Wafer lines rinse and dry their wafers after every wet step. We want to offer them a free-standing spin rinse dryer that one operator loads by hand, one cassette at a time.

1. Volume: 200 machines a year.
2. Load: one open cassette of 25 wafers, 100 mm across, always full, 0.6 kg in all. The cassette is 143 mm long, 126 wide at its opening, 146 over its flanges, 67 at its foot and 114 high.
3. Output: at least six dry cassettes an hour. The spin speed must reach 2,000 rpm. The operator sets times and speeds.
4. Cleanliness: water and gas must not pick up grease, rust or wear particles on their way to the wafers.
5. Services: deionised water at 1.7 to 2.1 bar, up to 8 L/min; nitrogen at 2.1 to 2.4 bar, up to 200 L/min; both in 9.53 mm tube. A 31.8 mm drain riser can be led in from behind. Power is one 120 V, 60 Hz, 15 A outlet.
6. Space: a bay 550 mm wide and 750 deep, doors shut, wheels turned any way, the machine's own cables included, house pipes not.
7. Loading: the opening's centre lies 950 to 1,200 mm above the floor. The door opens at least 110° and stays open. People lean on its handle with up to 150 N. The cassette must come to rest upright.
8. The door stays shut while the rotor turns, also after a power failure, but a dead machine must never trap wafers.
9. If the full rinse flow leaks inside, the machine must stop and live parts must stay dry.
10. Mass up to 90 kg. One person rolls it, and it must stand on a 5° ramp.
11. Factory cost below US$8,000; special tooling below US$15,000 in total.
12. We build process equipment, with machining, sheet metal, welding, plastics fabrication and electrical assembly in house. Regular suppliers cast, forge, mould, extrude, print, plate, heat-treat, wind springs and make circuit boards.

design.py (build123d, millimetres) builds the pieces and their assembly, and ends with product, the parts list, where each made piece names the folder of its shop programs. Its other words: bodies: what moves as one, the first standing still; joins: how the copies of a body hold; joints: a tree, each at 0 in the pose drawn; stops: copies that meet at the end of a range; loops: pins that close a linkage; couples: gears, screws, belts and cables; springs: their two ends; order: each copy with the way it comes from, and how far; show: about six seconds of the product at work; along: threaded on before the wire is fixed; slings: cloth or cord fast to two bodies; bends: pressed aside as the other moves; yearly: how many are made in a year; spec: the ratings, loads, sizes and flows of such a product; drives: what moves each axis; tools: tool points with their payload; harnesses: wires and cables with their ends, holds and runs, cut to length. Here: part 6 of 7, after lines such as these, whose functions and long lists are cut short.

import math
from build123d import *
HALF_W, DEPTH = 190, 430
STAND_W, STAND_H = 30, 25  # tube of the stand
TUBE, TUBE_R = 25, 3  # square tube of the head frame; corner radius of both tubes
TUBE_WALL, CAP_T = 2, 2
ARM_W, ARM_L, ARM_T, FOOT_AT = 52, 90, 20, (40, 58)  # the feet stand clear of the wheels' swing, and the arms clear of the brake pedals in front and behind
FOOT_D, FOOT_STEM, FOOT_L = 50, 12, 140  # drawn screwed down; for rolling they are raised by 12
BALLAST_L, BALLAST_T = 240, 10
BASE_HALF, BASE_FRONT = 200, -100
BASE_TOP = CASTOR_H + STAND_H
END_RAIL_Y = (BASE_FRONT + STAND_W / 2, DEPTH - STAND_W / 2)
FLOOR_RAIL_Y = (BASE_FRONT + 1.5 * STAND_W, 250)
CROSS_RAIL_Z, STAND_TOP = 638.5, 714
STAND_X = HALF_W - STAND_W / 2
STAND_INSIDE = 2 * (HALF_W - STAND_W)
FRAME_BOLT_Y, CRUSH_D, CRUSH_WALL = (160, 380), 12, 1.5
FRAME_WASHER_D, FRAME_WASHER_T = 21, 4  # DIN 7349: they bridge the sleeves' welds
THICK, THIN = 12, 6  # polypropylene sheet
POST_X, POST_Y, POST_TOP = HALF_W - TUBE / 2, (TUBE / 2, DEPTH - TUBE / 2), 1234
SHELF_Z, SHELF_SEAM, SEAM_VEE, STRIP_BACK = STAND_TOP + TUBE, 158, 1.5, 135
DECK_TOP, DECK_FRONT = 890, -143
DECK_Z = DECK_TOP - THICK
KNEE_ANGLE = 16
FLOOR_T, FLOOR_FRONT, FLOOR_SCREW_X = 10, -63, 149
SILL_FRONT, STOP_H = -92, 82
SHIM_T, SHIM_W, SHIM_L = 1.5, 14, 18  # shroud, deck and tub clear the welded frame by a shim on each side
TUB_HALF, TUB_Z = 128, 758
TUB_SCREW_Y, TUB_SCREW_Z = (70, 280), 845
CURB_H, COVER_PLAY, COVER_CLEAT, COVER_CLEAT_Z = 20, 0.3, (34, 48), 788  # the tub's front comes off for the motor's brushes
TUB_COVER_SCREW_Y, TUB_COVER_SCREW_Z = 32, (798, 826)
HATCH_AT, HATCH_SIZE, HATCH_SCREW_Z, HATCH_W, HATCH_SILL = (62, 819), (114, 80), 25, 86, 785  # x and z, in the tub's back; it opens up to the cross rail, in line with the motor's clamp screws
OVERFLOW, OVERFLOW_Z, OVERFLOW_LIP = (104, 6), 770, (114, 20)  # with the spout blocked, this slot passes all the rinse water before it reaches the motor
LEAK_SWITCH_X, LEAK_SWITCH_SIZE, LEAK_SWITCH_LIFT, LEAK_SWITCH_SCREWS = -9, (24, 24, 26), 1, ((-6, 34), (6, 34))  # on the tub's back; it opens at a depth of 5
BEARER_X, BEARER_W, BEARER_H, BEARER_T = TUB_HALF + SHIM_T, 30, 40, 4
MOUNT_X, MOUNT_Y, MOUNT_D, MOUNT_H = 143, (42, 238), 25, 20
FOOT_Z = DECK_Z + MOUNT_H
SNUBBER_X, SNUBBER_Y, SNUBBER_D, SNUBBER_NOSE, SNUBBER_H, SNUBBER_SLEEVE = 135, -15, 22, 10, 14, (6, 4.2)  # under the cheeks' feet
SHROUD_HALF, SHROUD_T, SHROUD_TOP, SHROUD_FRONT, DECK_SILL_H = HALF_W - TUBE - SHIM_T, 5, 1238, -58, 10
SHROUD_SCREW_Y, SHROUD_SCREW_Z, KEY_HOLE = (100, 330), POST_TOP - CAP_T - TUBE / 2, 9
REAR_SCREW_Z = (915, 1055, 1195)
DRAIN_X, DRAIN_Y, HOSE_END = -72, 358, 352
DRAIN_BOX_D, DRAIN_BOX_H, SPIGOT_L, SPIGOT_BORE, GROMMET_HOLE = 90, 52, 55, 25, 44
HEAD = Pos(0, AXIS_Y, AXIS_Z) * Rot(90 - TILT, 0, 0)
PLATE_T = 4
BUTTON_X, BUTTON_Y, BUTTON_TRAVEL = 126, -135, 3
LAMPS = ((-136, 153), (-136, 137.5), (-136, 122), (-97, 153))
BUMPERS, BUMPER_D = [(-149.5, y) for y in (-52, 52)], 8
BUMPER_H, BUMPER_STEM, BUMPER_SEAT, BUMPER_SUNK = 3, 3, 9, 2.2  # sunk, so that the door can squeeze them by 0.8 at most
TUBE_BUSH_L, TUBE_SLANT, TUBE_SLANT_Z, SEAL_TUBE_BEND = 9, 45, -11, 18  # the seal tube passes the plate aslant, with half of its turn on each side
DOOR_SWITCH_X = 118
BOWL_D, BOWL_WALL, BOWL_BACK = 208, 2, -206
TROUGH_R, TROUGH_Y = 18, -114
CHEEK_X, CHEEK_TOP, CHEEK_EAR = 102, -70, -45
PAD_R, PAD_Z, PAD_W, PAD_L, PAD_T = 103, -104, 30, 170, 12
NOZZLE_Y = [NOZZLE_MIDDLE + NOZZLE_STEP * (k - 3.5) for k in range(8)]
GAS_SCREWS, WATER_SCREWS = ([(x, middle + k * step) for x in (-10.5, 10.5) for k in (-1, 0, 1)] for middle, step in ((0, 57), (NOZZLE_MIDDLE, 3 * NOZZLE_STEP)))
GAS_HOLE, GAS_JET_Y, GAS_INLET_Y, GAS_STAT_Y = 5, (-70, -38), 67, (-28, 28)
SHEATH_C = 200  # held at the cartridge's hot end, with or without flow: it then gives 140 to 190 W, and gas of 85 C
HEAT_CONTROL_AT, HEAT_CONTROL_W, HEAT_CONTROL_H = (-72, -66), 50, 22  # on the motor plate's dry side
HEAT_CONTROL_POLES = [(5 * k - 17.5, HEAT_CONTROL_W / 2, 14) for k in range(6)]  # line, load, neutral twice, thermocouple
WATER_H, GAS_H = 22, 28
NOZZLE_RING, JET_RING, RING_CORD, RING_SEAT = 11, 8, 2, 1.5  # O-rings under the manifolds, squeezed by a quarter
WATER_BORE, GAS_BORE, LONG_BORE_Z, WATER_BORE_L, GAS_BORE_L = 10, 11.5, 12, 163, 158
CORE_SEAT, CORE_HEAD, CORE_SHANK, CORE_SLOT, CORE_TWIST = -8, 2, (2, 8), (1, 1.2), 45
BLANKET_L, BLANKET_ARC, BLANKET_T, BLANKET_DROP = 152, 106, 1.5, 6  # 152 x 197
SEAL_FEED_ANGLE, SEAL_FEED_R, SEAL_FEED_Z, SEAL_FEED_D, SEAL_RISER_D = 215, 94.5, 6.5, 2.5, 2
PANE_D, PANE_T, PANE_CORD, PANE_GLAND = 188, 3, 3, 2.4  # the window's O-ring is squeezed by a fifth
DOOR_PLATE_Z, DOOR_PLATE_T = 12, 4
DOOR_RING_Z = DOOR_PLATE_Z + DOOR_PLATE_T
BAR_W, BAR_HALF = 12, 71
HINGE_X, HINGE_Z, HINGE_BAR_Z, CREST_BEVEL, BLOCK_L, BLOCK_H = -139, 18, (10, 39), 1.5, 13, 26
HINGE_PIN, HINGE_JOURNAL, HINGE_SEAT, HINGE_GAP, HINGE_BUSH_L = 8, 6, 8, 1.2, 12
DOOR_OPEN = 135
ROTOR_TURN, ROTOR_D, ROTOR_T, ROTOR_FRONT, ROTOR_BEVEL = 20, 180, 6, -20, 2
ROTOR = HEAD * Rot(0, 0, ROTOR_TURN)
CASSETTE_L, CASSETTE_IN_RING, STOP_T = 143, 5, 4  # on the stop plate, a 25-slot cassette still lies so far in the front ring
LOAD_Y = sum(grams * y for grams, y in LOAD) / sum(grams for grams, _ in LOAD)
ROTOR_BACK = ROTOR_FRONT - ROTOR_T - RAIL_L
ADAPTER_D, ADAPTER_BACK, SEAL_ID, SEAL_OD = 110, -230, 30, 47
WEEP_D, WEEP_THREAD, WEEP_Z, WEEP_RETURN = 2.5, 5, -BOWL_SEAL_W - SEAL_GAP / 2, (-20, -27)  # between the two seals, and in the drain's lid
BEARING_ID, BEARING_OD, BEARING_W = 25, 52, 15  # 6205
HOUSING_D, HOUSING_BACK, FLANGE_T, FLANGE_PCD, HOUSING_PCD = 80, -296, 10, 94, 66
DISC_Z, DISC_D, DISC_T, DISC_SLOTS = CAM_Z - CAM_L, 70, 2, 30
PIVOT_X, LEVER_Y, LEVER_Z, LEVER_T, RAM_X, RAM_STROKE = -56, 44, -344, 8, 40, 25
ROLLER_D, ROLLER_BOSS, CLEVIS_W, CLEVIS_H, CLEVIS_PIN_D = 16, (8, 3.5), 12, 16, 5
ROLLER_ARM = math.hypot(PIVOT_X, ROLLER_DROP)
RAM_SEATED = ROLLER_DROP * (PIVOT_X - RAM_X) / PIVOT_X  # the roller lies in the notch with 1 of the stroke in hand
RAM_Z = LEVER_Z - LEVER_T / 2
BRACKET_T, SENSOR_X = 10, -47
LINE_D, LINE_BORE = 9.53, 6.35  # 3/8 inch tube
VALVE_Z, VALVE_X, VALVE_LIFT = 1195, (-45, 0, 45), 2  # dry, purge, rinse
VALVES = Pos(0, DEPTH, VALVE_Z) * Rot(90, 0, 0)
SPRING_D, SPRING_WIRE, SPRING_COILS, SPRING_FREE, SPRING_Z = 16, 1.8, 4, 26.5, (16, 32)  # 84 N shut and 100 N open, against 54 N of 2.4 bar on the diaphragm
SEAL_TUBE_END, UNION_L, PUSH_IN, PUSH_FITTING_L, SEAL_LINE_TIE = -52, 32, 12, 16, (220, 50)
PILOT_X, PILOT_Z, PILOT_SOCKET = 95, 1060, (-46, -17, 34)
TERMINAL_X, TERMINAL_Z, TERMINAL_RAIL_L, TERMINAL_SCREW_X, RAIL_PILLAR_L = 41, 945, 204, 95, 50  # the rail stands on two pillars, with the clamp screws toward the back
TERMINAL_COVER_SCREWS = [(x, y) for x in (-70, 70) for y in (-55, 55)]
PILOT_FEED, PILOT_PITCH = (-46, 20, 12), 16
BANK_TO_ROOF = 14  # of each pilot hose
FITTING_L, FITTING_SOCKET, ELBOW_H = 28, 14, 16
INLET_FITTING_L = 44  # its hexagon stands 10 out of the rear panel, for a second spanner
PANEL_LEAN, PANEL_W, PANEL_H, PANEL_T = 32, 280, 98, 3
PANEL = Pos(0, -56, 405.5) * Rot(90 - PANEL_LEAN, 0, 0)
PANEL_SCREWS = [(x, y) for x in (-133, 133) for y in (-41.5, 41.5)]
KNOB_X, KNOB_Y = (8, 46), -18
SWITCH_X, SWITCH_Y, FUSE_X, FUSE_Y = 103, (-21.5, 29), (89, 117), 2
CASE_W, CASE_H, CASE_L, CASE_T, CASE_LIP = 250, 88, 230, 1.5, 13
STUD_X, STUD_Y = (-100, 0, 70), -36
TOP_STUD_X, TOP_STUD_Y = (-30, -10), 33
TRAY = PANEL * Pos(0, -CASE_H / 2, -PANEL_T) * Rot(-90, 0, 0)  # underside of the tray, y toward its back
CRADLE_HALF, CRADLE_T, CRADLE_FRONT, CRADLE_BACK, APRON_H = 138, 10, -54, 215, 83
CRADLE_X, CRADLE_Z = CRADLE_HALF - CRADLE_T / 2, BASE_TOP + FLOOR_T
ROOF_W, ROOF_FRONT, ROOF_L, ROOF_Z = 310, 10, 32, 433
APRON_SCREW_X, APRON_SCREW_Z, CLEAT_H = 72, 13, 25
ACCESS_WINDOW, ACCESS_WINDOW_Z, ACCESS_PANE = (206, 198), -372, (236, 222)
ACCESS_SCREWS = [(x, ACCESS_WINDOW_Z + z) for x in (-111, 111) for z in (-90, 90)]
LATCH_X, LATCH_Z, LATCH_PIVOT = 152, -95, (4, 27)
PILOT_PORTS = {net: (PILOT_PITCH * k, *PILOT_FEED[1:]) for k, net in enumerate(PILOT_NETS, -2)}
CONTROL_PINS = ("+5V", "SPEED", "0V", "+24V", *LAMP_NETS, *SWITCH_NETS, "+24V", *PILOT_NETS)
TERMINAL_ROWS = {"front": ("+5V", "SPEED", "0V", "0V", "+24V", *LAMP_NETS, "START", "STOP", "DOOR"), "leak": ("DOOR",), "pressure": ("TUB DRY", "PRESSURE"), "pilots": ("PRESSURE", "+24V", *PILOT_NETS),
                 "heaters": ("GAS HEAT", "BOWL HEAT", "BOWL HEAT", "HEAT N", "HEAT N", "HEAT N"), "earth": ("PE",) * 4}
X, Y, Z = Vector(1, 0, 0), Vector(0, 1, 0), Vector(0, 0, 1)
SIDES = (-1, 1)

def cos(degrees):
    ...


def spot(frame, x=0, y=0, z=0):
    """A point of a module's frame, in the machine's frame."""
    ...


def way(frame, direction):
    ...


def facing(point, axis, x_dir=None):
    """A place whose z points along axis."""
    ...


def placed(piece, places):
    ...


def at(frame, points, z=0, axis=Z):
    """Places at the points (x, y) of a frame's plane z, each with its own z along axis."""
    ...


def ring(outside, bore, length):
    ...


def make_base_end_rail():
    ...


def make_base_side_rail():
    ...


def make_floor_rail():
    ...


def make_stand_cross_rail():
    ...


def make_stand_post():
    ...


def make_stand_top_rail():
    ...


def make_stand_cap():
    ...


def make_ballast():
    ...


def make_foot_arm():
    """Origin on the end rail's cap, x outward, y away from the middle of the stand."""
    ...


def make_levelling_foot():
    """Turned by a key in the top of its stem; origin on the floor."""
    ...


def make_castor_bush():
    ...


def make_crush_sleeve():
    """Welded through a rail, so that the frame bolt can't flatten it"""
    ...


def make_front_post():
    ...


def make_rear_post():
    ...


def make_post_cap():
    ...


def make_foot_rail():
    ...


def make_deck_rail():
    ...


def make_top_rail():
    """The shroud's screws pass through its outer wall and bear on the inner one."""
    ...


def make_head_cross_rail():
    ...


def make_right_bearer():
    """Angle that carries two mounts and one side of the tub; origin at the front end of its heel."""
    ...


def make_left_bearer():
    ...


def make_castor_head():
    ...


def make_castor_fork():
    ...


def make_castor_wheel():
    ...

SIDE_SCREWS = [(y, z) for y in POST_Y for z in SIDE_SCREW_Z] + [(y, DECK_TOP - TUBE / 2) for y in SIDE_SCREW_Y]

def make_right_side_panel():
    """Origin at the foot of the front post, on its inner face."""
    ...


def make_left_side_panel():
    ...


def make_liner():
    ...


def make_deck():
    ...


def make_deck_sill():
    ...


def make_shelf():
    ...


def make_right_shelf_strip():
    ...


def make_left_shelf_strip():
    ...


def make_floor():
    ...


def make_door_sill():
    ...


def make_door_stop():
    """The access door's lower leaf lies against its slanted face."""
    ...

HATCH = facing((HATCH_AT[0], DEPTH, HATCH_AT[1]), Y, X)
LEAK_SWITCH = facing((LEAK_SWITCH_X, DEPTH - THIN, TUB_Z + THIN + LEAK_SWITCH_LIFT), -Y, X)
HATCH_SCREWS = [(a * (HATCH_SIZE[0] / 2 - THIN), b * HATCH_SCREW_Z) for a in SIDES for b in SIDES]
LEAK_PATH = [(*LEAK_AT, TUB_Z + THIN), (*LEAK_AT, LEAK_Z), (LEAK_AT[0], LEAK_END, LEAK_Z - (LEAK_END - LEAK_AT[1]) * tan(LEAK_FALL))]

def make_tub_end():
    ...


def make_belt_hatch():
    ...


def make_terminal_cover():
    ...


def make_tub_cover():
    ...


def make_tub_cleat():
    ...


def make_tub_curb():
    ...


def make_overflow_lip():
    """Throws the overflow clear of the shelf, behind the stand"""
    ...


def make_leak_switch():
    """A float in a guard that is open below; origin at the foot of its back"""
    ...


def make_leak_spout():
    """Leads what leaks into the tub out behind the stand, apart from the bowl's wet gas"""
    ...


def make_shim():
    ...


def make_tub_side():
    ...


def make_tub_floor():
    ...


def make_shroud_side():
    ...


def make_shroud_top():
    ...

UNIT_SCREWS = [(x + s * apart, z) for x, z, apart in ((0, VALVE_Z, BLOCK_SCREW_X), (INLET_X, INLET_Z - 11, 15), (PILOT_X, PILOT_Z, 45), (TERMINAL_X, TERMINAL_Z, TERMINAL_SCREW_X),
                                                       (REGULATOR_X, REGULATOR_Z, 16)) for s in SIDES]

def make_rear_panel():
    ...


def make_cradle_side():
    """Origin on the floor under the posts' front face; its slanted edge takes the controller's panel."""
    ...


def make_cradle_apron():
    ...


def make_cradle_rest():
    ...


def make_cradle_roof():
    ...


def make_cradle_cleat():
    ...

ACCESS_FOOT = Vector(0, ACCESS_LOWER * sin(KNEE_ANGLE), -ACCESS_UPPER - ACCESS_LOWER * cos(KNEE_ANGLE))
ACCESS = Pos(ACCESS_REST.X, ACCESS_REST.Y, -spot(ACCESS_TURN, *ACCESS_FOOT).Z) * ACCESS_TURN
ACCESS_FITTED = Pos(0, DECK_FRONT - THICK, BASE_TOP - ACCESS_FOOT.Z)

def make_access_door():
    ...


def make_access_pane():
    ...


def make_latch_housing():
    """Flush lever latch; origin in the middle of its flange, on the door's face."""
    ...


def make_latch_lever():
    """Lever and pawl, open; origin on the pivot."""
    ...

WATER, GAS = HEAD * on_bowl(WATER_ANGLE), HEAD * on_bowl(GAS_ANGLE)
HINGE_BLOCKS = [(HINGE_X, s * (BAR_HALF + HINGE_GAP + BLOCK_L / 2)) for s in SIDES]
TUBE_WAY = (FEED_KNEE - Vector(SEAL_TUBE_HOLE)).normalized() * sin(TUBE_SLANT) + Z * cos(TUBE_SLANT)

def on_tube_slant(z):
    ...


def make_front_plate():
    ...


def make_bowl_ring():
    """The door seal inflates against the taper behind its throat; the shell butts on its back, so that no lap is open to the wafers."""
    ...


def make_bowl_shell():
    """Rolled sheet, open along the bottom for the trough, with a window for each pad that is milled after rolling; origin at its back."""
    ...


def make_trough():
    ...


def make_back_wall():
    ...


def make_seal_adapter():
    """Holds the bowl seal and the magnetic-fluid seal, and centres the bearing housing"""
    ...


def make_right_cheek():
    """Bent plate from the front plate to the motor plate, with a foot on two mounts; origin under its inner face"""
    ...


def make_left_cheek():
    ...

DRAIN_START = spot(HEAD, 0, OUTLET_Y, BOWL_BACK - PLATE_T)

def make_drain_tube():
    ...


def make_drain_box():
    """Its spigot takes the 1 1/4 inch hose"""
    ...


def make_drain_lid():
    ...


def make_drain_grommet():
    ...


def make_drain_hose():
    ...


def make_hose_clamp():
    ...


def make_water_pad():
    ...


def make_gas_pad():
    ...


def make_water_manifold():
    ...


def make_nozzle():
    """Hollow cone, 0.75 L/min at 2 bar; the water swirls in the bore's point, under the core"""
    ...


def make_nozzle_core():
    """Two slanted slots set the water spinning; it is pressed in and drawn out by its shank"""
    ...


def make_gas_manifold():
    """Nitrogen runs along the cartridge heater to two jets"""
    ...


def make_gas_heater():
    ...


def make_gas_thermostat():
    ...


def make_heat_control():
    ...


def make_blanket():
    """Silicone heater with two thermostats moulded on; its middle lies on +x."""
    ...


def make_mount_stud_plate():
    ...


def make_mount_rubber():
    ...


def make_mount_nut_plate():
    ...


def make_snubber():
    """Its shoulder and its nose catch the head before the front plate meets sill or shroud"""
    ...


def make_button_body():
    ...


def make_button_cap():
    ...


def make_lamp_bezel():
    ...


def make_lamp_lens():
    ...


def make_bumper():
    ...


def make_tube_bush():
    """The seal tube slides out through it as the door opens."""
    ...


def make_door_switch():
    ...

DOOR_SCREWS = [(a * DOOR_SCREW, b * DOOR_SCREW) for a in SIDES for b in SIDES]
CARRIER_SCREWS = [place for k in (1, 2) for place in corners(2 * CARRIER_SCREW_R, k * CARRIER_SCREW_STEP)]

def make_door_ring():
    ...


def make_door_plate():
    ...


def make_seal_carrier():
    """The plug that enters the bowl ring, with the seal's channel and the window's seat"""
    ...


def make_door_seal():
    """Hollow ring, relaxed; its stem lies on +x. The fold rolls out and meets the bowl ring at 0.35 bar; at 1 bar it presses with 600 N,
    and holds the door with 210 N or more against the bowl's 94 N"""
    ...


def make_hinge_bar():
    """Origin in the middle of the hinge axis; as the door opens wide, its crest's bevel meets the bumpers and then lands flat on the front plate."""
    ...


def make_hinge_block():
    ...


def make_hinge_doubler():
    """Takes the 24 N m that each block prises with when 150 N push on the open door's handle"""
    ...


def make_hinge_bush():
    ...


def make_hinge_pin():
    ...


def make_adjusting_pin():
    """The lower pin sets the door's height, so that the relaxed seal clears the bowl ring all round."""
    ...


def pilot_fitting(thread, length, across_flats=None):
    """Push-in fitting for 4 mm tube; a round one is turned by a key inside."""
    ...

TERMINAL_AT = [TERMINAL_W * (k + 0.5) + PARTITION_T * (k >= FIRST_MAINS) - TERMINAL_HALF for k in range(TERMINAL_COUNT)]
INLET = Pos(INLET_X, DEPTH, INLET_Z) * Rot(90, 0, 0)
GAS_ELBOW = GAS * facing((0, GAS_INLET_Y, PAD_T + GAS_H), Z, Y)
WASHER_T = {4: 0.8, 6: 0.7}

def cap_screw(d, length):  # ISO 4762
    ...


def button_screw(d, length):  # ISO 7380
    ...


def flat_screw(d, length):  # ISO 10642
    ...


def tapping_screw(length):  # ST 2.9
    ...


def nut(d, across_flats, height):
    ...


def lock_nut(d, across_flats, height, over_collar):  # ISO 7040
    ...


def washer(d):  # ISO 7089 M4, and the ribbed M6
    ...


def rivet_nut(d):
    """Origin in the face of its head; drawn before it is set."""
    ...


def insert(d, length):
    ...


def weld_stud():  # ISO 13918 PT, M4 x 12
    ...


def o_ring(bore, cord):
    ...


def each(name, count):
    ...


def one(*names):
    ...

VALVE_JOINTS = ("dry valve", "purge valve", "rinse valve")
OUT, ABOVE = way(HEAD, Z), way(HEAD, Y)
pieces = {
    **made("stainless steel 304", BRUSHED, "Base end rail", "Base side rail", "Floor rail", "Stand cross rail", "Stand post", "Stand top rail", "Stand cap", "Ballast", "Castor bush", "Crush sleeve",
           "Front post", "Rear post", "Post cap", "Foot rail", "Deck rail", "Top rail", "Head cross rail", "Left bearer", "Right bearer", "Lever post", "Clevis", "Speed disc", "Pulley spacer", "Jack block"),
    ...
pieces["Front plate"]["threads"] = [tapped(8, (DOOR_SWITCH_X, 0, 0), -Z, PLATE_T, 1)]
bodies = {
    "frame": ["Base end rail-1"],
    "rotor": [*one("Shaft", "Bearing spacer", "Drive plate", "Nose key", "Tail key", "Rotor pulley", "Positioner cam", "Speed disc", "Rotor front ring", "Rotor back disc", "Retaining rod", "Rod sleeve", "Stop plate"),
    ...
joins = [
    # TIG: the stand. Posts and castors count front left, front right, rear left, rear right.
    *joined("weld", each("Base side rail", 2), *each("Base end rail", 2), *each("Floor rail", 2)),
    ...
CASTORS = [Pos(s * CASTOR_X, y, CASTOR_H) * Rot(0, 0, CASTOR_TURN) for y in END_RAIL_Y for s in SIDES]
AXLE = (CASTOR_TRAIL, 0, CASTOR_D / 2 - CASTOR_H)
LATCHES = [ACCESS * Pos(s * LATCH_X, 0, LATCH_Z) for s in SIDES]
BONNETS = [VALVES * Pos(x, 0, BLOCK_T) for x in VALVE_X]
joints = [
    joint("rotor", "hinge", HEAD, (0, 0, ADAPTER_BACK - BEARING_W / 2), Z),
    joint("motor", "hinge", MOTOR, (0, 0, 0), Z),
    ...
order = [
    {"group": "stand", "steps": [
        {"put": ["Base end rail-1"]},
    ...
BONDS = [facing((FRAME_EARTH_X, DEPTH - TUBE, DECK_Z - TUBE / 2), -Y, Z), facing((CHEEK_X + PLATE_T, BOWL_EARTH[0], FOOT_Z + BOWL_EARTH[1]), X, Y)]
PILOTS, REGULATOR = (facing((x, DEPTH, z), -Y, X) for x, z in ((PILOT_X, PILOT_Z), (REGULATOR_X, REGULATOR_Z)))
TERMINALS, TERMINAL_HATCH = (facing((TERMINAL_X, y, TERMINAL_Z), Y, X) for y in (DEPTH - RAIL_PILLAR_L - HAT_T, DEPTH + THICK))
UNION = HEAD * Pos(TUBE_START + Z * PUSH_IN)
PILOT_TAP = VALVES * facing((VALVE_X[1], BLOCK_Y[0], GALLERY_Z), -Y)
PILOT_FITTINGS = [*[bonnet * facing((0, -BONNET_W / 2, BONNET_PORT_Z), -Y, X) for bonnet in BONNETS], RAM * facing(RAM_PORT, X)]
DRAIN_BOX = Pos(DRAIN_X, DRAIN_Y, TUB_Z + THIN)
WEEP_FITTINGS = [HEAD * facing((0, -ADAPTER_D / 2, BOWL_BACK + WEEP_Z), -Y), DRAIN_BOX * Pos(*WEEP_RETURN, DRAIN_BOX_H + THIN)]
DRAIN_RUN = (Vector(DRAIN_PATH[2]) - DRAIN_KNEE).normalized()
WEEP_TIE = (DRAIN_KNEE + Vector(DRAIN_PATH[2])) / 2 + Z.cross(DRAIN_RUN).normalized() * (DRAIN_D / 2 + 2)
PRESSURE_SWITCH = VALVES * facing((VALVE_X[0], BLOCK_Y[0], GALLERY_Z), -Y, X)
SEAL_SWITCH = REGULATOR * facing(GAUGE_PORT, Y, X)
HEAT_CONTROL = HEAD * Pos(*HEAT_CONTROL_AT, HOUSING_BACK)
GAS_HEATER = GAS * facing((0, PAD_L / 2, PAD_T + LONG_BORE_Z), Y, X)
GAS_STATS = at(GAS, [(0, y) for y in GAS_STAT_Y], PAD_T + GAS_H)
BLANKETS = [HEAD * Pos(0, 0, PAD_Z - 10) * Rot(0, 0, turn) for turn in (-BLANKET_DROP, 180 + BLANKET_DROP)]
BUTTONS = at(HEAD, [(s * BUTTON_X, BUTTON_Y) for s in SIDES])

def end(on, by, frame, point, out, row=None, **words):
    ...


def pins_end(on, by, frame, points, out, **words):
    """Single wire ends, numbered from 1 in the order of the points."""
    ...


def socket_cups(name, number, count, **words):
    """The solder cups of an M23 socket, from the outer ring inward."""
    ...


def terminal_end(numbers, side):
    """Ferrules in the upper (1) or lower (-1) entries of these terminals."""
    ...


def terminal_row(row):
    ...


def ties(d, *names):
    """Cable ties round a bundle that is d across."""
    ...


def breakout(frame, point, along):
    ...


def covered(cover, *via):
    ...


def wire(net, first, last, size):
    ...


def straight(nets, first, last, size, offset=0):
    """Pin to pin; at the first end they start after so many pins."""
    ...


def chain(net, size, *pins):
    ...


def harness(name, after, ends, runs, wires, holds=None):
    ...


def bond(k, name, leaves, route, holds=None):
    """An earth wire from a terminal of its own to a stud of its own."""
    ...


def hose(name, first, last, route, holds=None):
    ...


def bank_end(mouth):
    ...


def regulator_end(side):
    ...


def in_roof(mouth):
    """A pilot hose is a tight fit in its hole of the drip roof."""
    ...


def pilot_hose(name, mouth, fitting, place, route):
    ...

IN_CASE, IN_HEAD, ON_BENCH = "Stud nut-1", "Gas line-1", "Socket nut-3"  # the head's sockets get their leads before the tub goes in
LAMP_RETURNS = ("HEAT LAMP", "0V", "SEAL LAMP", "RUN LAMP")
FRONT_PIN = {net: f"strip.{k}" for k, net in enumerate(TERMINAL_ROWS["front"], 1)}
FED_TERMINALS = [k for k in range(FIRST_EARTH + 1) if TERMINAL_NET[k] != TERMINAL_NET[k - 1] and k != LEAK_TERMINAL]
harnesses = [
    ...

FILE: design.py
    harness("Head control", IN_HEAD, {"socket": socket_cups("Control", 2, len(CONTROL_PINS), after=ON_BENCH), "strip": terminal_end(FED_TERMINALS[:len(CONTROL_PINS)], -1)},
            [covered("ties", "socket", 150, [-54, 386, 845], [-30, 382, 870], [5, 390, 888], "strip")], straight(CONTROL_PINS, "socket", "strip", "AWG24")),
    harness("Front plate", IN_HEAD,
            {"strip": terminal_row("front"), "sensor": end("Speed sensor-1", "lead", HEAD, (SENSOR_X - 6, 0, DISC_Z - 1), -X, Y, pitch=1.5),
             "door": end("Door switch-1", "lead", HEAD, (DOOR_SWITCH_X, 0, -32), -Z, X, pitch=2),
             **{name: end(f"Button body-{k + 1}", "solder", BUTTONS[k], (0, 0, -37), -Z, X, pitch=5.5) for k, name in enumerate(("start", "stop"))},
             **{f"lamp {k}": end(f"Lamp bezel-{k}", "solder", HEAD, (*place, -23), -Z, X, pitch=4) for k, place in enumerate(LAMPS, 1)}},
            [["strip", 90, "front loom"], covered("grey sleeve", "front loom", 130, "sensor"),
             covered("grey braid", "front loom", 148, "left deck", 108, "cheek 1", 84, "cheek 2", 111, "cheek 3", 148, "plate 1", 141, "plate 2", 106, "plate 3", 122, "plate 4", 120, "plate 5", 111, "plate 6"),
             ["cheek 3", 80, "start"], ["plate 2", 95, "lamp 1"], ["plate 2", 78, "lamp 2"], ["plate 2", 62, "lamp 3"], ["plate 2", 95, "lamp 4"], ["plate 5", 85, "door"], ["plate 6", 110, "stop"]],
            [*straight(TERMINAL_ROWS["front"][:3], "strip", "sensor", "AWG24"),
             *chain("+24V", "AWG24", FRONT_PIN["+24V"], "start.1", "lamp 3.1", "lamp 2.1", "lamp 1.1", "lamp 4.1", "stop.1"),
             *[wire(net, FRONT_PIN[net], f"lamp {k}.2", "AWG24") for k, net in enumerate(LAMP_RETURNS, 1)], wire("START", FRONT_PIN["START"], "start.2", "AWG24"),
             *chain("STOP", "AWG24", FRONT_PIN["STOP"], "stop.3", "door.1"), wire("DOOR", FRONT_PIN["DOOR"], "door.2", "AWG24")],
            ties(5.5, "front loom", "left deck", "cheek 1", "cheek 2", "cheek 3", "plate 1", "plate 2") | ties(4, "plate 3", "plate 4", "plate 5", "plate 6")),
    harness("Pressure switch", IN_HEAD,
            {"strip": terminal_row("pressure"), **{name: end(copy, "spade 4.8", place, (0, 0, 31), Z, X, pitch=12)
                                                   for name, copy, place in (("supply", "Pressure switch-1", PRESSURE_SWITCH), ("seal", "Seal switch-1", SEAL_SWITCH))}},
            [covered("twisted", "strip", 110, [22, 402, 1025], "pressure", 55, "fork"), ["fork", 45, "supply"], ["fork", 90, [-58, 395, 1112], "seal"]],
            [wire(net, first, last, "AWG22") for net, first, last in (("TUB DRY", "strip.1", "supply.1"), ("SUPPLY", "supply.2", "seal.1"), ("PRESSURE", "seal.2", "strip.2"))],
            ties(3, "pressure") | breakout(REGULATOR, (38, 64, 28), (-1, 1, 0.3))),
    harness("Pilots", IN_HEAD, {"strip": terminal_row("pilots"), "bank": end("Pilot bank-1", "Micro-Fit 2x4", PILOTS, PILOT_SOCKET, -Y, Z)},
            [["strip", 72, [50, 386, 1005], "bank"]], straight(TERMINAL_ROWS["pilots"], "strip", "bank", "AWG24")),
    harness("Heaters", IN_HEAD,
            {"strip": terminal_row("heaters"), "cartridge": end("Gas heater-1", "lead", GAS_HEATER, (0, 0, 15), Z, X, pitch=2.2), "control": pins_end("Heat control-1", "ferrule", HEAT_CONTROL, HEAT_CONTROL_POLES, Y),
             **{name: end(f"Gas {name}-1", "spade 4.8", place, (0, 0, 13), Z, Y, pitch=10) for name, place in zip(("thermostat", "cut-out"), GAS_STATS)},
             **{name: end(f"Blanket-{k + 1}", "lead", BLANKETS[k], (BOWL_D / 2 + BOWL_WALL + 3, 0, -BLANKET_L / 2), -Z, Y, pitch=5) for k, name in enumerate(("right", "left"))}},
            [["strip", 95, [115, 412, 1005], "heaters"], covered("braid", "heaters", 118, "right deck", 150, "right cheek", 105, "drive 1", 102, "drive 2", 80, "drive 3"),
             covered("twisted", "right cheek", 125, "right"), covered("twisted", "drive 3", 125, "left"), covered("twisted", "drive 2", 128, "cartridge"), ["drive 3", 44, "control"],
             covered("twisted", "drive 2", 145, "gas line", 75, "fork"), ["fork", 42, "cut-out"], ["fork", 100, "thermostat"]],
            [wire(net, first, last, "AWG18 PTFE") for net, first, last in (
                ("GAS HEAT", "strip.1", "control.1"), ("GAS SET", "control.2", "thermostat.1"), ("GAS WARM", "thermostat.2", "cut-out.1"), ("GAS SAFE", "cut-out.2", "cartridge.1"),
                ("HEAT N", "strip.4", "control.3"), ("HEAT N", "control.4", "cartridge.2"),
                ("BOWL HEAT", "strip.2", "right.1"), ("BOWL HEAT", "strip.3", "left.1"), ("HEAT N", "strip.5", "right.2"), ("HEAT N", "strip.6", "left.2"))]
            + [wire(net, f"cartridge.{3 + k}", f"control.{5 + k}", "AWG24 PTFE 600 V") for k, net in enumerate(("IRON", "CONSTANTAN"))],  # the thermocouple's own leads
            ties(5.5, "heaters", "right deck", "right cheek", "drive 1", "drive 2", "drive 3") | breakout(GAS, (12, 58, 80), (-0.3, -1, 0.2))
            | {"gas line": {"tie": "Gas line-1", "at": list(spot(GAS_ELBOW, FITTING_L + 26, -LINE_D / 2 - 2, ELBOW_H)), "along": list(way(GAS_ELBOW, -X))}}),
    bond(0, "Frame earth", X, [43]),
    bond(1, "Bowl earth", X, [85, "deck earth", 90, "earth", 53], ties(3, "deck earth", "earth")),
    pilot_hose("Pilot feed", PILOT_FEED, "Pilot feed fitting-1", PILOT_TAP, [85]),
    *[pilot_hose(f"Pilot to the {name}", PILOT_PORTS[name.split()[0].upper()], f"Pilot fitting-{k + 1}", PILOT_FITTINGS[k], route)
      for k, (name, route) in enumerate(zip(VALVE_JOINTS, ([150, [10, 390, 1126]], [120, [45, 398, 1130]], [100])))],
    pilot_hose("Pilot to the positioner", PILOT_PORTS["UPRIGHT"], "Cylinder fitting-1", PILOT_FITTINGS[3], [125, [112, 385, 1140]]),
    hose("Pilot to the seal regulator", bank_end(PILOT_PORTS["INFLATE"]), regulator_end(1), [BANK_TO_ROOF, "roof", 185, [140, 402, 1126], [153, 388, 1085], [154, 400, 1035], "hose 1", 67, "hose 2", 118],
         in_roof(PILOT_PORTS["INFLATE"]) | ties(4, "hose 1", "hose 2")),
    hose("Door seal line", regulator_end(-1), end("Seal union-1", "fitting", UNION, (0, 0, -UNION_L), -Z),
         [160, [-110, 385, 1026], "drive hose", 122, "seal", 215, [-138, 128, 990]], ties(4, "drive hose", "seal")),  # its last bow pays out the seal tube
    hose("Weep line", *[end(copy, "fitting", place, (0, 0, PUSH_FITTING_L), Z) for copy, place in zip(each("Weep fitting", 2), WEEP_FITTINGS)],  # falls all the way, clear of the motor
         [135, [-12, 200, 940], [-38, 238, 915], "drain", 105], {"drain": {"tie": "Drain tube-1", "at": list(WEEP_TIE), "along": list(DRAIN_RUN)}}),
]

product = {
    "name": "Spin rinse dryer",
    "yearly": 200,
    "pieces": pieces,
    "bodies": bodies,
    "joins": joins,
    "joints": joints,
    "stops": [
        {"joint": "door", "at": 0, "between": ["Seal carrier-1", "Bowl ring-1"]},
        {"joint": "door", "at": DOOR_OPEN, "between": ["Hinge bar-1", "Front plate-1"]},
        {"joint": "positioner", "at": RAM_SEATED, "between": ["Roller outer ring-1", "Positioner cam-1"]},
        *[{"joint": name, "at": 0, "between": [f"Valve diaphragm-{k}", "Valve block-1"]} for k, name in enumerate(VALVE_JOINTS, 1)],
        *[{"joint": name, "at": VALVE_LIFT, "between": [f"Valve piston-{k}", f"Valve cap-{k}"]} for k, name in enumerate(VALVE_JOINTS, 1)],
    ],
    "loops": [{"between": ["lever", "positioner"], "type": "slot", "at": list(spot(HEAD, RAM_X, LEVER_Y, RAM_Z)), "axis": list(OUT), "along": list(X)}],
    "couples": [{"follows": "motor", "drive": "rotor", "between": ["Motor pulley-1", "Rotor pulley-1"], "belt": "Drive belt-1"}],
    "springs": [{"copy": f"Valve spring-{k + 1}", "from": ["frame", list(spot(BONNETS[k], 0, 0, SPRING_Z[1]))], "to": [name, list(spot(BONNETS[k], 0, 0, SPRING_Z[0]))]} for k, name in enumerate(VALVE_JOINTS)],
    "bends": [[f"Valve diaphragm-{k}", f"Valve bonnet-{k}"] for k in (1, 2, 3)],  # the bonnet holds the rim down as the hub lifts
    "slings": [["Seal tube-1", "frame", "door"]],  # a hose on the door's barb, which bends and slides through its bush but never stops the door
    "drives": [
        {"joint": "rotor", "by": ["Motor case-1", "Motor shaft-1"], "rated": 1.4, "peak": 2.1, "speed": 15000, "brake": False},  # 2.04 N m at 1750 rpm, 72:50; the resistor slows it, and no brake holds it
        {"joint": "positioner", "by": ["Cylinder body-1", "Cylinder rod-1"], "rated": 138, "peak": 162, "speed": 50, "brake": False},  # 2.1 to 2.4 bar, less the spring
        *[{"joint": name, "by": [f"Valve bonnet-{k + 1}", f"Valve piston-{k + 1}"], "rated": 52, "peak": 74, "speed": 20, "brake": False} for k, name in enumerate(VALVE_JOINTS)],
    ],
    "tools": [{"on": "Rotor back disc-1", "at": list(spot(ROTOR, 0, LOAD_Y, ROTOR_BACK + STOP_T + CASSETTE_L / 2)), "payload_kg": 0.6}],  # a PFA cassette with 25 wafers
    "harnesses": harnesses,
    "order": order,
    "show": [
        {"move": {"rotor": -ROTOR_TURN}, "seconds": 0.4},
        {"move": {"door": DOOR_OPEN, "positioner": RAM_SEATED}, "seconds": 1.2},
        {"move": {"door": 0, "positioner": 0, "dry speed": 120, "power switch": 15}, "seconds": 1},
        {"move": {"start": BUTTON_TRAVEL, "rinse valve": VALVE_LIFT}, "seconds": 0.3},
        {"move": {"rotor": 360, "start": 0}, "seconds": 1.2, "steady": True},
        {"move": {"rotor": 600, "rinse valve": 0, "purge valve": VALVE_LIFT}, "seconds": 0.5, "steady": True},
        {"move": {"rotor": 1560, "purge valve": 0, "dry valve": VALVE_LIFT}, "seconds": 1.4, "steady": True},
        {"move": {"rotor": 1800 - ROTOR_TURN, "dry valve": 0}, "seconds": 0.8},
        {"move": {"positioner": RAM_SEATED, "door": DOOR_OPEN}, "seconds": 1},
    ],
    "spec": {
        "grams": 85000,
        "volts": 120, "watts": 1450, "wafer": 100, "rpm": 2500, "bar": 2.4, "range_c": [15, 100],
        "hot": {"Gas heater-1": SHEATH_C, **dict.fromkeys(each("Blanket", 2), 80)},
        "flows": [
            {"of": "water", "bar": 2.1, "in": list(spot(VALVES, VALVE_X[2], 0, -10)), "out": list(spot(WATER, 0, 0, PAD_T + LONG_BORE_Z)), "open": {"rinse valve": VALVE_LIFT}, "shut": {"rinse valve": 0}},
            {"of": "nitrogen", "bar": 2.4, "in": list(spot(INLET, 0, 0, -10)), "out": list(spot(GAS, 0, GAS_JET_Y[0], PAD_T / 2)), "open": {"dry valve": VALVE_LIFT}, "shut": {"dry valve": 0}},
        ],
        "meets": ["DI water", "N2"],
        "wetted": one("Bowl shell", "Bowl ring", "Trough", "Back wall", "Rotor front ring", "Rotor back disc", "Drive plate", "Water manifold", "Gas manifold", "Valve block", "Window", "Seal carrier", "Door seal",
                      "Nozzle", "Nozzle core", "Nozzle O-ring", "Valve diaphragm", "Rotor rail", "Flange rail", "Rod sleeve", "Stop plate", "Shaft", "Bowl seal", "Window O-ring"),
        "mates": [
            ["Inlet fitting-1", "3/8 inch tube fitting", list(spot(VALVES, VALVE_X[2], 0, -INLET_FITTING_L)), list(Y)],
            ["Inlet fitting-2", "3/8 inch tube fitting", list(spot(INLET, 0, 0, -INLET_FITTING_L)), list(Y)],
            ["Drain hose-1", "1 1/4 inch hose end", [DRAIN_X, DRAIN_Y, HOSE_END], list(-Z)],  # goes over the house drain's riser, which comes in through the open back
            ["Leak spout-1", "1 1/4 inch hose spigot"],
            ["Rotor front ring-1", "100 mm cassette pocket"],
        ],
    },
}


if __name__ == "__main__":
    FLIP = Rot(180, 0, 0)
    posts = [(s, y) for y in POST_Y for s in SIDES]
    feet = [Pos(s * (BASE_HALF + FOOT_AT[0]), y + f * FOOT_AT[1], 0) for y, f in zip(END_RAIL_Y, SIDES) for s in SIDES]
    mounts = [Pos(s * MOUNT_X, y, DECK_Z) for y in MOUNT_Y for s in SIDES]
    snubbers = [Pos(s * SNUBBER_X, SNUBBER_Y, DECK_TOP) for s in SIDES]
    frame_bolts = [Pos(s * POST_X, y, SHELF_Z) for s in SIDES for y in FRAME_BOLT_Y]
    side_screws = [facing((s * (HALF_W + THICK), y, z), s * X) for s in SIDES for y, z in SIDE_SCREWS]
    rear_screws = [facing((s * POST_X, DEPTH + THICK, z), Y) for s in SIDES for z in REAR_SCREW_Z]
    tub_screws = [facing((s * (TUB_HALF - THIN), y, TUB_SCREW_Z), -s * X) for s in SIDES for y in TUB_SCREW_Y]
    floor_screws = [Pos(s * FLOOR_SCREW_X, y, CRADLE_Z) for s in SIDES for y in FLOOR_RAIL_Y]
    unit_screws = [facing((x, DEPTH + THICK, z), Y) for x, z in UNIT_SCREWS]
    hatch_screws = at(HATCH, HATCH_SCREWS) + at(TERMINAL_HATCH, TERMINAL_COVER_SCREWS)
    pane_screws = [ACCESS * facing((x, THICK + PANE_T, z), Y) for x, z in ACCESS_SCREWS]
    lamps = at(HEAD, LAMPS)

    terminals = at(TERMINALS, [(x, 0) for x in TERMINAL_AT])
    pillars = [(s * TERMINAL_SCREW_X, 0) for s in SIDES]
    knobs = at(PANEL, [(x, KNOB_Y) for x in KNOB_X])
    switches = at(PANEL, [(SWITCH_X, y) for y in SWITCH_Y])
    bearings = [HEAD * Pos(0, 0, z) for z in (ADAPTER_BACK - BEARING_W, HOUSING_BACK)]
    water_manifold = WATER * Pos(0, 0, PAD_T)
    gas_manifold = GAS * Pos(0, 0, PAD_T)
    lever = HEAD * Pos(PIVOT_X, LEVER_Y, LEVER_Z)
    roller = lever * Pos(ROLLER_ARM, 0, ROLLER_BOSS[1])
    studs = [(x, STUD_Y) for x in STUD_X] + [(x, TOP_STUD_Y) for x in TOP_STUD_X]
    stop_y = spot(ACCESS_FITTED, *ACCESS_FOOT).Y + THICK / cos(KNEE_ANGLE)

    assembly = Compound(children=[
        *placed(make_base_end_rail(), [facing((CAP_T - BASE_HALF, y, BASE_TOP - STAND_H / 2), X, Y) for y in END_RAIL_Y]),  # Base end rail
        *placed(make_base_side_rail(), [facing((s * STAND_X, BASE_FRONT + STAND_W, BASE_TOP - STAND_H / 2), Y, s * X) for s in SIDES]),  # Base side rail
        *placed(make_floor_rail(), [facing((-STAND_INSIDE / 2, y, BASE_TOP - STAND_H / 2), X, Y) for y in FLOOR_RAIL_Y]),  # Floor rail
        *placed(make_stand_post(), [facing((s * STAND_X, y, BASE_TOP), Z, s * X) for s, y in posts]),  # Stand post
        *placed(make_stand_cross_rail(), [facing((-STAND_INSIDE / 2, y, CROSS_RAIL_Z), X, Y) for y in POST_Y]),  # Stand cross rail
        *placed(make_stand_top_rail(), [facing((s * STAND_X, CAP_T, STAND_TOP - STAND_H / 2), Y, s * X) for s in SIDES]),  # Stand top rail
        *placed(make_stand_cap(), [facing((s * (BASE_HALF - CAP_T), y, BASE_TOP - STAND_H / 2), s * X, Y) for y in END_RAIL_Y for s in SIDES]),  # Stand cap
        *placed(make_stand_cap(), [facing((s * STAND_X, y, STAND_TOP - STAND_H / 2), Y, X) for y in (0, DEPTH - CAP_T) for s in SIDES]),  # Stand cap
        Pos(0, sum(FLOOR_RAIL_Y) / 2, BASE_TOP - (STAND_H + BALLAST_T) / 2) * make_ballast(),  # Ballast-1
        *placed(make_foot_arm(), [facing((s * BASE_HALF, y, BASE_TOP - STAND_H / 2), s * f * Z, s * X) for y, f in zip(END_RAIL_Y, SIDES) for s in SIDES]),  # Foot arm
        *placed(make_levelling_foot(), feet),  # Levelling foot
        *placed(nut(FOOT_STEM, 18, 6), [foot * Pos(0, 0, BASE_TOP - (STAND_H - ARM_T) / 2) for foot in feet]),  # Foot nut
        *placed(make_castor_bush(), CASTORS),  # Castor bush
        *placed(make_castor_head(), CASTORS),  # Castor head
        *placed(make_castor_fork(), CASTORS),  # Castor fork
        *placed(make_castor_wheel(), [castor * facing(AXLE, Y) for castor in CASTORS]),  # Castor wheel
        *placed(make_front_post(), [Pos(s * POST_X, POST_Y[0], STAND_TOP) for s in SIDES]),  # Front post
        *placed(make_rear_post(), [Pos(s * POST_X, POST_Y[1], STAND_TOP) for s in SIDES]),  # Rear post
        *placed(make_post_cap(), [Pos(s * POST_X, y, POST_TOP - CAP_T) for s, y in posts]),  # Post cap
        *placed(make_foot_rail(), [facing((s * POST_X, TUBE, STAND_TOP + TUBE / 2), Y, s * X) for s in SIDES]),  # Foot rail
        *placed(make_deck_rail(), [facing((s * POST_X, TUBE, DECK_TOP - TUBE / 2), Y, s * X) for s in SIDES]),  # Deck rail
        *placed(make_top_rail(), [facing((s * POST_X, TUBE, SHROUD_SCREW_Z), Y, s * X) for s in SIDES]),  # Top rail
        *placed(make_head_cross_rail(), [facing((TUBE - HALF_W, y, z - TUBE / 2), X, Y) for z in (SHELF_Z, DECK_Z) for y in POST_Y]),  # Head cross rail
        Pos(-BEARER_X, TUBE, DECK_Z) * make_left_bearer(),  # Left bearer-1
        Pos(BEARER_X, TUBE, DECK_Z) * make_right_bearer(),  # Right bearer-1
        *placed(make_crush_sleeve(), [bolt * Pos(0, 0, z) for z in (-TUBE - STAND_H, -TUBE) for bolt in frame_bolts]),  # Crush sleeve
        *placed(ring(FRAME_WASHER_D, 8.4, FRAME_WASHER_T), [bolt * Pos(0, 0, z) for z in (0, -TUBE - STAND_H - FRAME_WASHER_T) for bolt in frame_bolts]),  # Frame washer
        *placed(cap_screw(8, 70), [bolt * Pos(0, 0, FRAME_WASHER_T) for bolt in frame_bolts]),  # Frame bolt
        *placed(lock_nut(8, 13, 6.8, 9.2), [bolt * Pos(0, 0, -TUBE - STAND_H - FRAME_WASHER_T) * FLIP for bolt in frame_bolts]),  # Frame nut
        *placed(rivet_nut(4), [place * Pos(0, 0, -THICK) for place in side_screws + rear_screws]),  # Panel nut
        *placed(rivet_nut(5), [place * Pos(0, 0, -FLOOR_T) for place in floor_screws]),  # Floor nut
        *placed(weld_stud(), BONDS),  # Bond stud

        Pos(-HALF_W, 0, BASE_TOP) * make_left_side_panel(),  # Left side panel-1
        Pos(HALF_W, 0, BASE_TOP) * make_right_side_panel(),  # Right side panel-1
        *placed(washer(4), side_screws),  # Side washer
        *placed(button_screw(4, 25), [place * Pos(0, 0, WASHER_T[4]) for place in side_screws]),  # Side screw
        *placed(make_liner(), [Pos(s * (HALF_W - THICK / 2), DECK_FRONT / 2, SHELF_Z + THIN) for s in SIDES]),  # Liner
        Pos(0, 0, DECK_Z) * make_deck(),  # Deck-1
        Pos(0, SHROUD_FRONT + 2 + THICK / 2, DECK_TOP) * make_deck_sill(),  # Deck sill-1
        Pos(0, 0, SHELF_Z) * make_shelf(),  # Shelf-1
        Pos(-SHELF_SEAM, 0, SHELF_Z) * make_left_shelf_strip(),  # Left shelf strip-1
        Pos(SHELF_SEAM, 0, SHELF_Z) * make_right_shelf_strip(),  # Right shelf strip-1
        Pos(0, 0, BASE_TOP) * make_floor(),  # Floor-1
        *placed(flat_screw(5, 25), floor_screws),  # Floor screw
        Pos(0, SILL_FRONT, BASE_TOP) * make_door_sill(),  # Door sill-1
        *placed(make_door_stop(), [Pos(s * (HALF_W - THICK / 2), stop_y, BASE_TOP) for s in SIDES]),  # Door stop
        Pos(0, DEPTH - THIN / 2, TUB_Z) * make_tub_end(),  # Tub end-1
        HATCH * make_belt_hatch(),  # Belt hatch-1
        TERMINAL_HATCH * make_terminal_cover(),  # Terminal cover-1
        *placed(insert(4, THIN), hatch_screws),  # Hatch insert
        *placed(button_screw(4, 12), [place * Pos(0, 0, THIN) for place in hatch_screws]),  # Hatch screw
        Pos(0, 1.5 * THIN, TUB_Z + THIN) * make_tub_curb(),  # Tub curb-1
        Pos(0, THIN / 2, TUB_Z) * make_tub_cover(),  # Tub cover-1
        *placed(make_tub_cleat(), [Pos(s * (TUB_HALF - THIN - THICK / 2), THIN, COVER_CLEAT_Z) for s in SIDES]),  # Tub cleat
        *placed(button_screw(4, 16), [facing((s * TUB_HALF, TUB_COVER_SCREW_Y, z), s * X) for s in SIDES for z in TUB_COVER_SCREW_Z]),  # Tub cover screw
        Pos(LEAK_PATH[0]) * make_leak_spout(),  # Leak spout-1
        Pos(HATCH_AT[0], DEPTH + OVERFLOW_LIP[1] / 2, OVERFLOW_Z - THIN) * make_overflow_lip(),  # Overflow lip-1
        LEAK_SWITCH * make_leak_switch(),  # Leak switch-1
        *placed(tapping_screw(6.5), at(LEAK_SWITCH, LEAK_SWITCH_SCREWS, 1.5)),  # Leak switch screw
        *placed(make_tub_side(), [Pos(s * (TUB_HALF - THIN / 2), 0, TUB_Z) for s in SIDES]),  # Tub side
        Pos(0, 0, TUB_Z) * make_tub_floor(),  # Tub floor-1
        *placed(washer(4), tub_screws),  # Tub washer
        *placed(button_screw(4, 12), [place * Pos(0, 0, WASHER_T[4]) for place in tub_screws]),  # Tub screw
        *placed(make_shroud_side(), [Pos(s * (SHROUD_HALF - SHROUD_T / 2), 0, DECK_TOP) for s in SIDES]),  # Shroud side
        Pos(0, 0, SHROUD_TOP - THIN) * make_shroud_top(),  # Shroud top-1
        *placed(insert(4, SHROUD_T), [facing((s * SHROUD_HALF, y, SHROUD_SCREW_Z), s * X) for s in SIDES for y in SHROUD_SCREW_Y]),  # Shroud insert
        *placed(button_screw(4, 8), [facing((s * (SHROUD_HALF + SHIM_T + TUBE_WALL), y, SHROUD_SCREW_Z), s * X) for s in SIDES for y in SHROUD_SCREW_Y]),  # Shroud screw
        *placed(make_shim(), [facing((s * x, y, z), s * X, Z) for x, ys, z in ((TUB_HALF, TUB_SCREW_Y, TUB_SCREW_Z), (SHROUD_HALF, SHROUD_SCREW_Y, SHROUD_SCREW_Z)) for s in SIDES for y in ys]),  # Shim
        Pos(0, DEPTH, DECK_Z) * make_rear_panel(),  # Rear panel-1
        *placed(washer(4), rear_screws),  # Rear washer
        *placed(button_screw(4, 25), [place * Pos(0, 0, WASHER_T[4]) for place in rear_screws]),  # Rear screw
        *placed(make_cradle_side(), [Pos(s * CRADLE_X, 0, CRADLE_Z) for s in SIDES]),  # Cradle side
        *placed(insert(3, 6), at(PANEL, PANEL_SCREWS, -PANEL_T)),  # Cradle insert
        Pos(0, CRADLE_FRONT, CRADLE_Z) * make_cradle_apron(),  # Cradle apron-1
        TRAY * Pos(0, CASE_L - 15, -THICK) * make_cradle_rest(),  # Cradle rest-1
        Pos(0, ROOF_FRONT + ROOF_L / 2, ROOF_Z) * make_cradle_roof(),  # Cradle roof-1
        Pos(0, CRADLE_FRONT + THICK, CRADLE_Z) * make_cradle_cleat(),  # Cradle cleat-1
        *placed(flat_screw(4, 20), [facing((s * APRON_SCREW_X, CRADLE_FRONT, CRADLE_Z + APRON_SCREW_Z), -Y) for s in SIDES]),  # Apron screw

        ACCESS * make_access_door(),  # Access door-1
        ACCESS * facing((0, THICK, ACCESS_WINDOW_Z), Y, X) * make_access_pane(),  # Access pane-1
        *placed(washer(4), pane_screws),  # Pane washer
        *placed(button_screw(4, 12), [place * Pos(0, 0, WASHER_T[4]) for place in pane_screws]),  # Pane screw
        *placed(make_latch_housing(), LATCHES),  # Latch housing
        *placed(make_latch_lever(), [latch * Pos(0, *LATCH_PIVOT) for latch in LATCHES]),  # Latch lever

        *placed(make_mount_stud_plate(), mounts),  # Mount stud plate
        *placed(make_mount_rubber(), mounts),  # Mount rubber
        *placed(make_mount_nut_plate(), mounts),  # Mount nut plate
        *placed(lock_nut(6, 10, 5.2, 7), [mount * Pos(0, 0, -BEARER_T) * FLIP for mount in mounts]),  # Mount nut
        *placed(washer(6), [mount * Pos(0, 0, MOUNT_H + PLATE_T) for mount in mounts]),  # Mount washer
        *placed(cap_screw(6, 10), [mount * Pos(0, 0, MOUNT_H + PLATE_T + WASHER_T[6]) for mount in mounts]),  # Mount screw
        *placed(make_snubber(), snubbers),  # Snubber
        *placed(ring(*SNUBBER_SLEEVE, SNUBBER_H), snubbers),  # Snubber sleeve
        *placed(button_screw(4, 25), [snubber * Pos(0, 0, SNUBBER_H) for snubber in snubbers]),  # Snubber screw
        HEAD * make_front_plate(),  # Front plate-1
        HEAD * make_bowl_ring(),  # Bowl ring-1
        HEAD * Pos(0, 0, BOWL_BACK) * make_bowl_shell(),  # Bowl shell-1
        HEAD * Pos(0, TROUGH_Y, BOWL_BACK) * make_trough(),  # Trough-1
        HEAD * Pos(0, 0, BOWL_BACK) * make_back_wall(),  # Back wall-1
        HEAD * Pos(0, 0, BOWL_BACK) * make_seal_adapter(),  # Seal adapter-1
        Pos(-CHEEK_X, 0, FOOT_Z) * make_left_cheek(),  # Left cheek-1
        Pos(CHEEK_X, 0, FOOT_Z) * make_right_cheek(),  # Right cheek-1
        Pos(DRAIN_START) * make_drain_tube(),  # Drain tube-1
        DRAIN_BOX * make_drain_box(),  # Drain box-1
        DRAIN_BOX * Pos(0, 0, DRAIN_BOX_H) * make_drain_lid(),  # Drain lid-1
        DRAIN_BOX * Pos(0, 0, DRAIN_BOX_H) * make_drain_grommet(),  # Drain grommet-1
        Pos(DRAIN_X, DRAIN_Y, HOSE_END) * make_drain_hose(),  # Drain hose-1
        DRAIN_BOX * Pos(0, 0, -46) * make_hose_clamp(),  # Hose clamp-1
        *placed(pilot_fitting(WEEP_THREAD, 4), WEEP_FITTINGS),  # Weep fitting
        WATER * make_water_pad(),  # Water pad-1
        *placed(o_ring(NOZZLE_RING, RING_CORD), at(water_manifold, [(0, y) for y in NOZZLE_Y], -RING_SEAT / 2)),  # Nozzle O-ring
        water_manifold * make_water_manifold(),  # Water manifold-1
        *placed(make_nozzle(), at(water_manifold, [(0, y) for y in NOZZLE_Y])),  # Nozzle
        *placed(make_nozzle_core(), at(water_manifold, [(0, y) for y in NOZZLE_Y], CORE_SEAT)),  # Nozzle core
        *placed(washer(4), at(water_manifold, WATER_SCREWS, WATER_H)),  # Water washer
        *placed(cap_screw(4, 30), at(water_manifold, WATER_SCREWS, WATER_H + WASHER_T[4])),  # Water screw
        GAS * make_gas_pad(),  # Gas pad-1
        gas_manifold * make_gas_manifold(),  # Gas manifold-1
        *placed(o_ring(JET_RING, RING_CORD), at(gas_manifold, [(0, y) for y in GAS_JET_Y], RING_SEAT / 2)),  # Jet O-ring
        *placed(cap_screw(4, 35), at(gas_manifold, GAS_SCREWS, GAS_H)),  # Gas screw
        GAS_HEATER * make_gas_heater(),  # Gas heater-1
        GAS_STATS[0] * make_gas_thermostat(),  # Gas thermostat-1
        GAS_STATS[1] * make_gas_thermostat(),  # Gas cut-out-1
        HEAT_CONTROL * make_heat_control(),  # Heat control-1
        HEAT_CONTROL * Pos(0, 0, HEAT_CONTROL_H) * cap_screw(5, 30),  # Heat control screw-1
        *placed(make_blanket(), BLANKETS),  # Blanket
        *placed(make_button_body(), BUTTONS),  # Button body
        BUTTONS[0] * make_button_cap(),  # Start button-1
        BUTTONS[1] * make_button_cap(),  # Stop button-1
        *placed(nut(22, 25, 3), [button * Pos(0, 0, -PLATE_T) * FLIP for button in BUTTONS]),  # Button nut
        *placed(make_lamp_bezel(), lamps),  # Lamp bezel
        lamps[0] * make_lamp_lens(),  # Heater lens-1
        lamps[1] * make_lamp_lens(),  # Power lens-1
        *placed(make_lamp_lens(), lamps[2:]),  # Green lens
        *placed(nut(8, 10, 2), [lamp * Pos(0, 0, -PLATE_T) * FLIP for lamp in lamps]),  # Lamp nut
        *placed(make_bumper(), at(HEAD, BUMPERS, -BUMPER_SUNK)),  # Door bumper
        HEAD * facing(on_tube_slant(-PLATE_T / 2) - TUBE_WAY * TUBE_BUSH_L / 2, TUBE_WAY) * make_tube_bush(),  # Tube bush-1
        HEAD * Pos(DOOR_SWITCH_X, 0, 0) * make_door_switch(),  # Door switch-1

        *placed(make_hinge_block(), at(HEAD, HINGE_BLOCKS)),  # Hinge block
        HEAD * Pos(HINGE_X, 0, -PLATE_T) * make_hinge_doubler(),  # Hinge doubler-1
        HEAD * facing((HINGE_X, -BAR_HALF - 1, HINGE_Z), Y) * make_adjusting_pin(),  # Adjusting pin-1
        HEAD * facing((HINGE_X, -BAR_HALF - HINGE_GAP - BLOCK_L, HINGE_Z), -Y, Z) * nut(HINGE_PIN, 13, 4),  # Jam nut-1
        HEAD * facing((HINGE_X, BAR_HALF + HINGE_GAP, HINGE_Z), -Y) * make_hinge_pin(),  # Hinge pin-1
        HEAD * Pos(HINGE_X, 0, HINGE_Z) * make_hinge_bar(),  # Hinge bar-1
        *placed(make_hinge_bush(), [HEAD * facing((HINGE_X, s * BAR_HALF, HINGE_Z), s * Y) for s in SIDES]),  # Hinge bush
        HEAD * Pos(0, 0, DOOR_PLATE_Z) * make_door_plate(),  # Door plate-1
        HEAD * Pos(0, 0, DOOR_RING_Z) * make_door_ring(),  # Door ring-1
        HEAD * make_seal_carrier(),  # Seal carrier-1
        *placed(insert(4, 8), at(HEAD, DOOR_SCREWS + CARRIER_SCREWS, DOOR_PLATE_Z)),  # Door insert
        *placed(flat_screw(4, 12), at(HEAD, CARRIER_SCREWS, DOOR_RING_Z)),  # Carrier screw
        HEAD * Rot(0, 0, SEAL_FEED_ANGLE) * make_door_seal(),  # Door seal-1
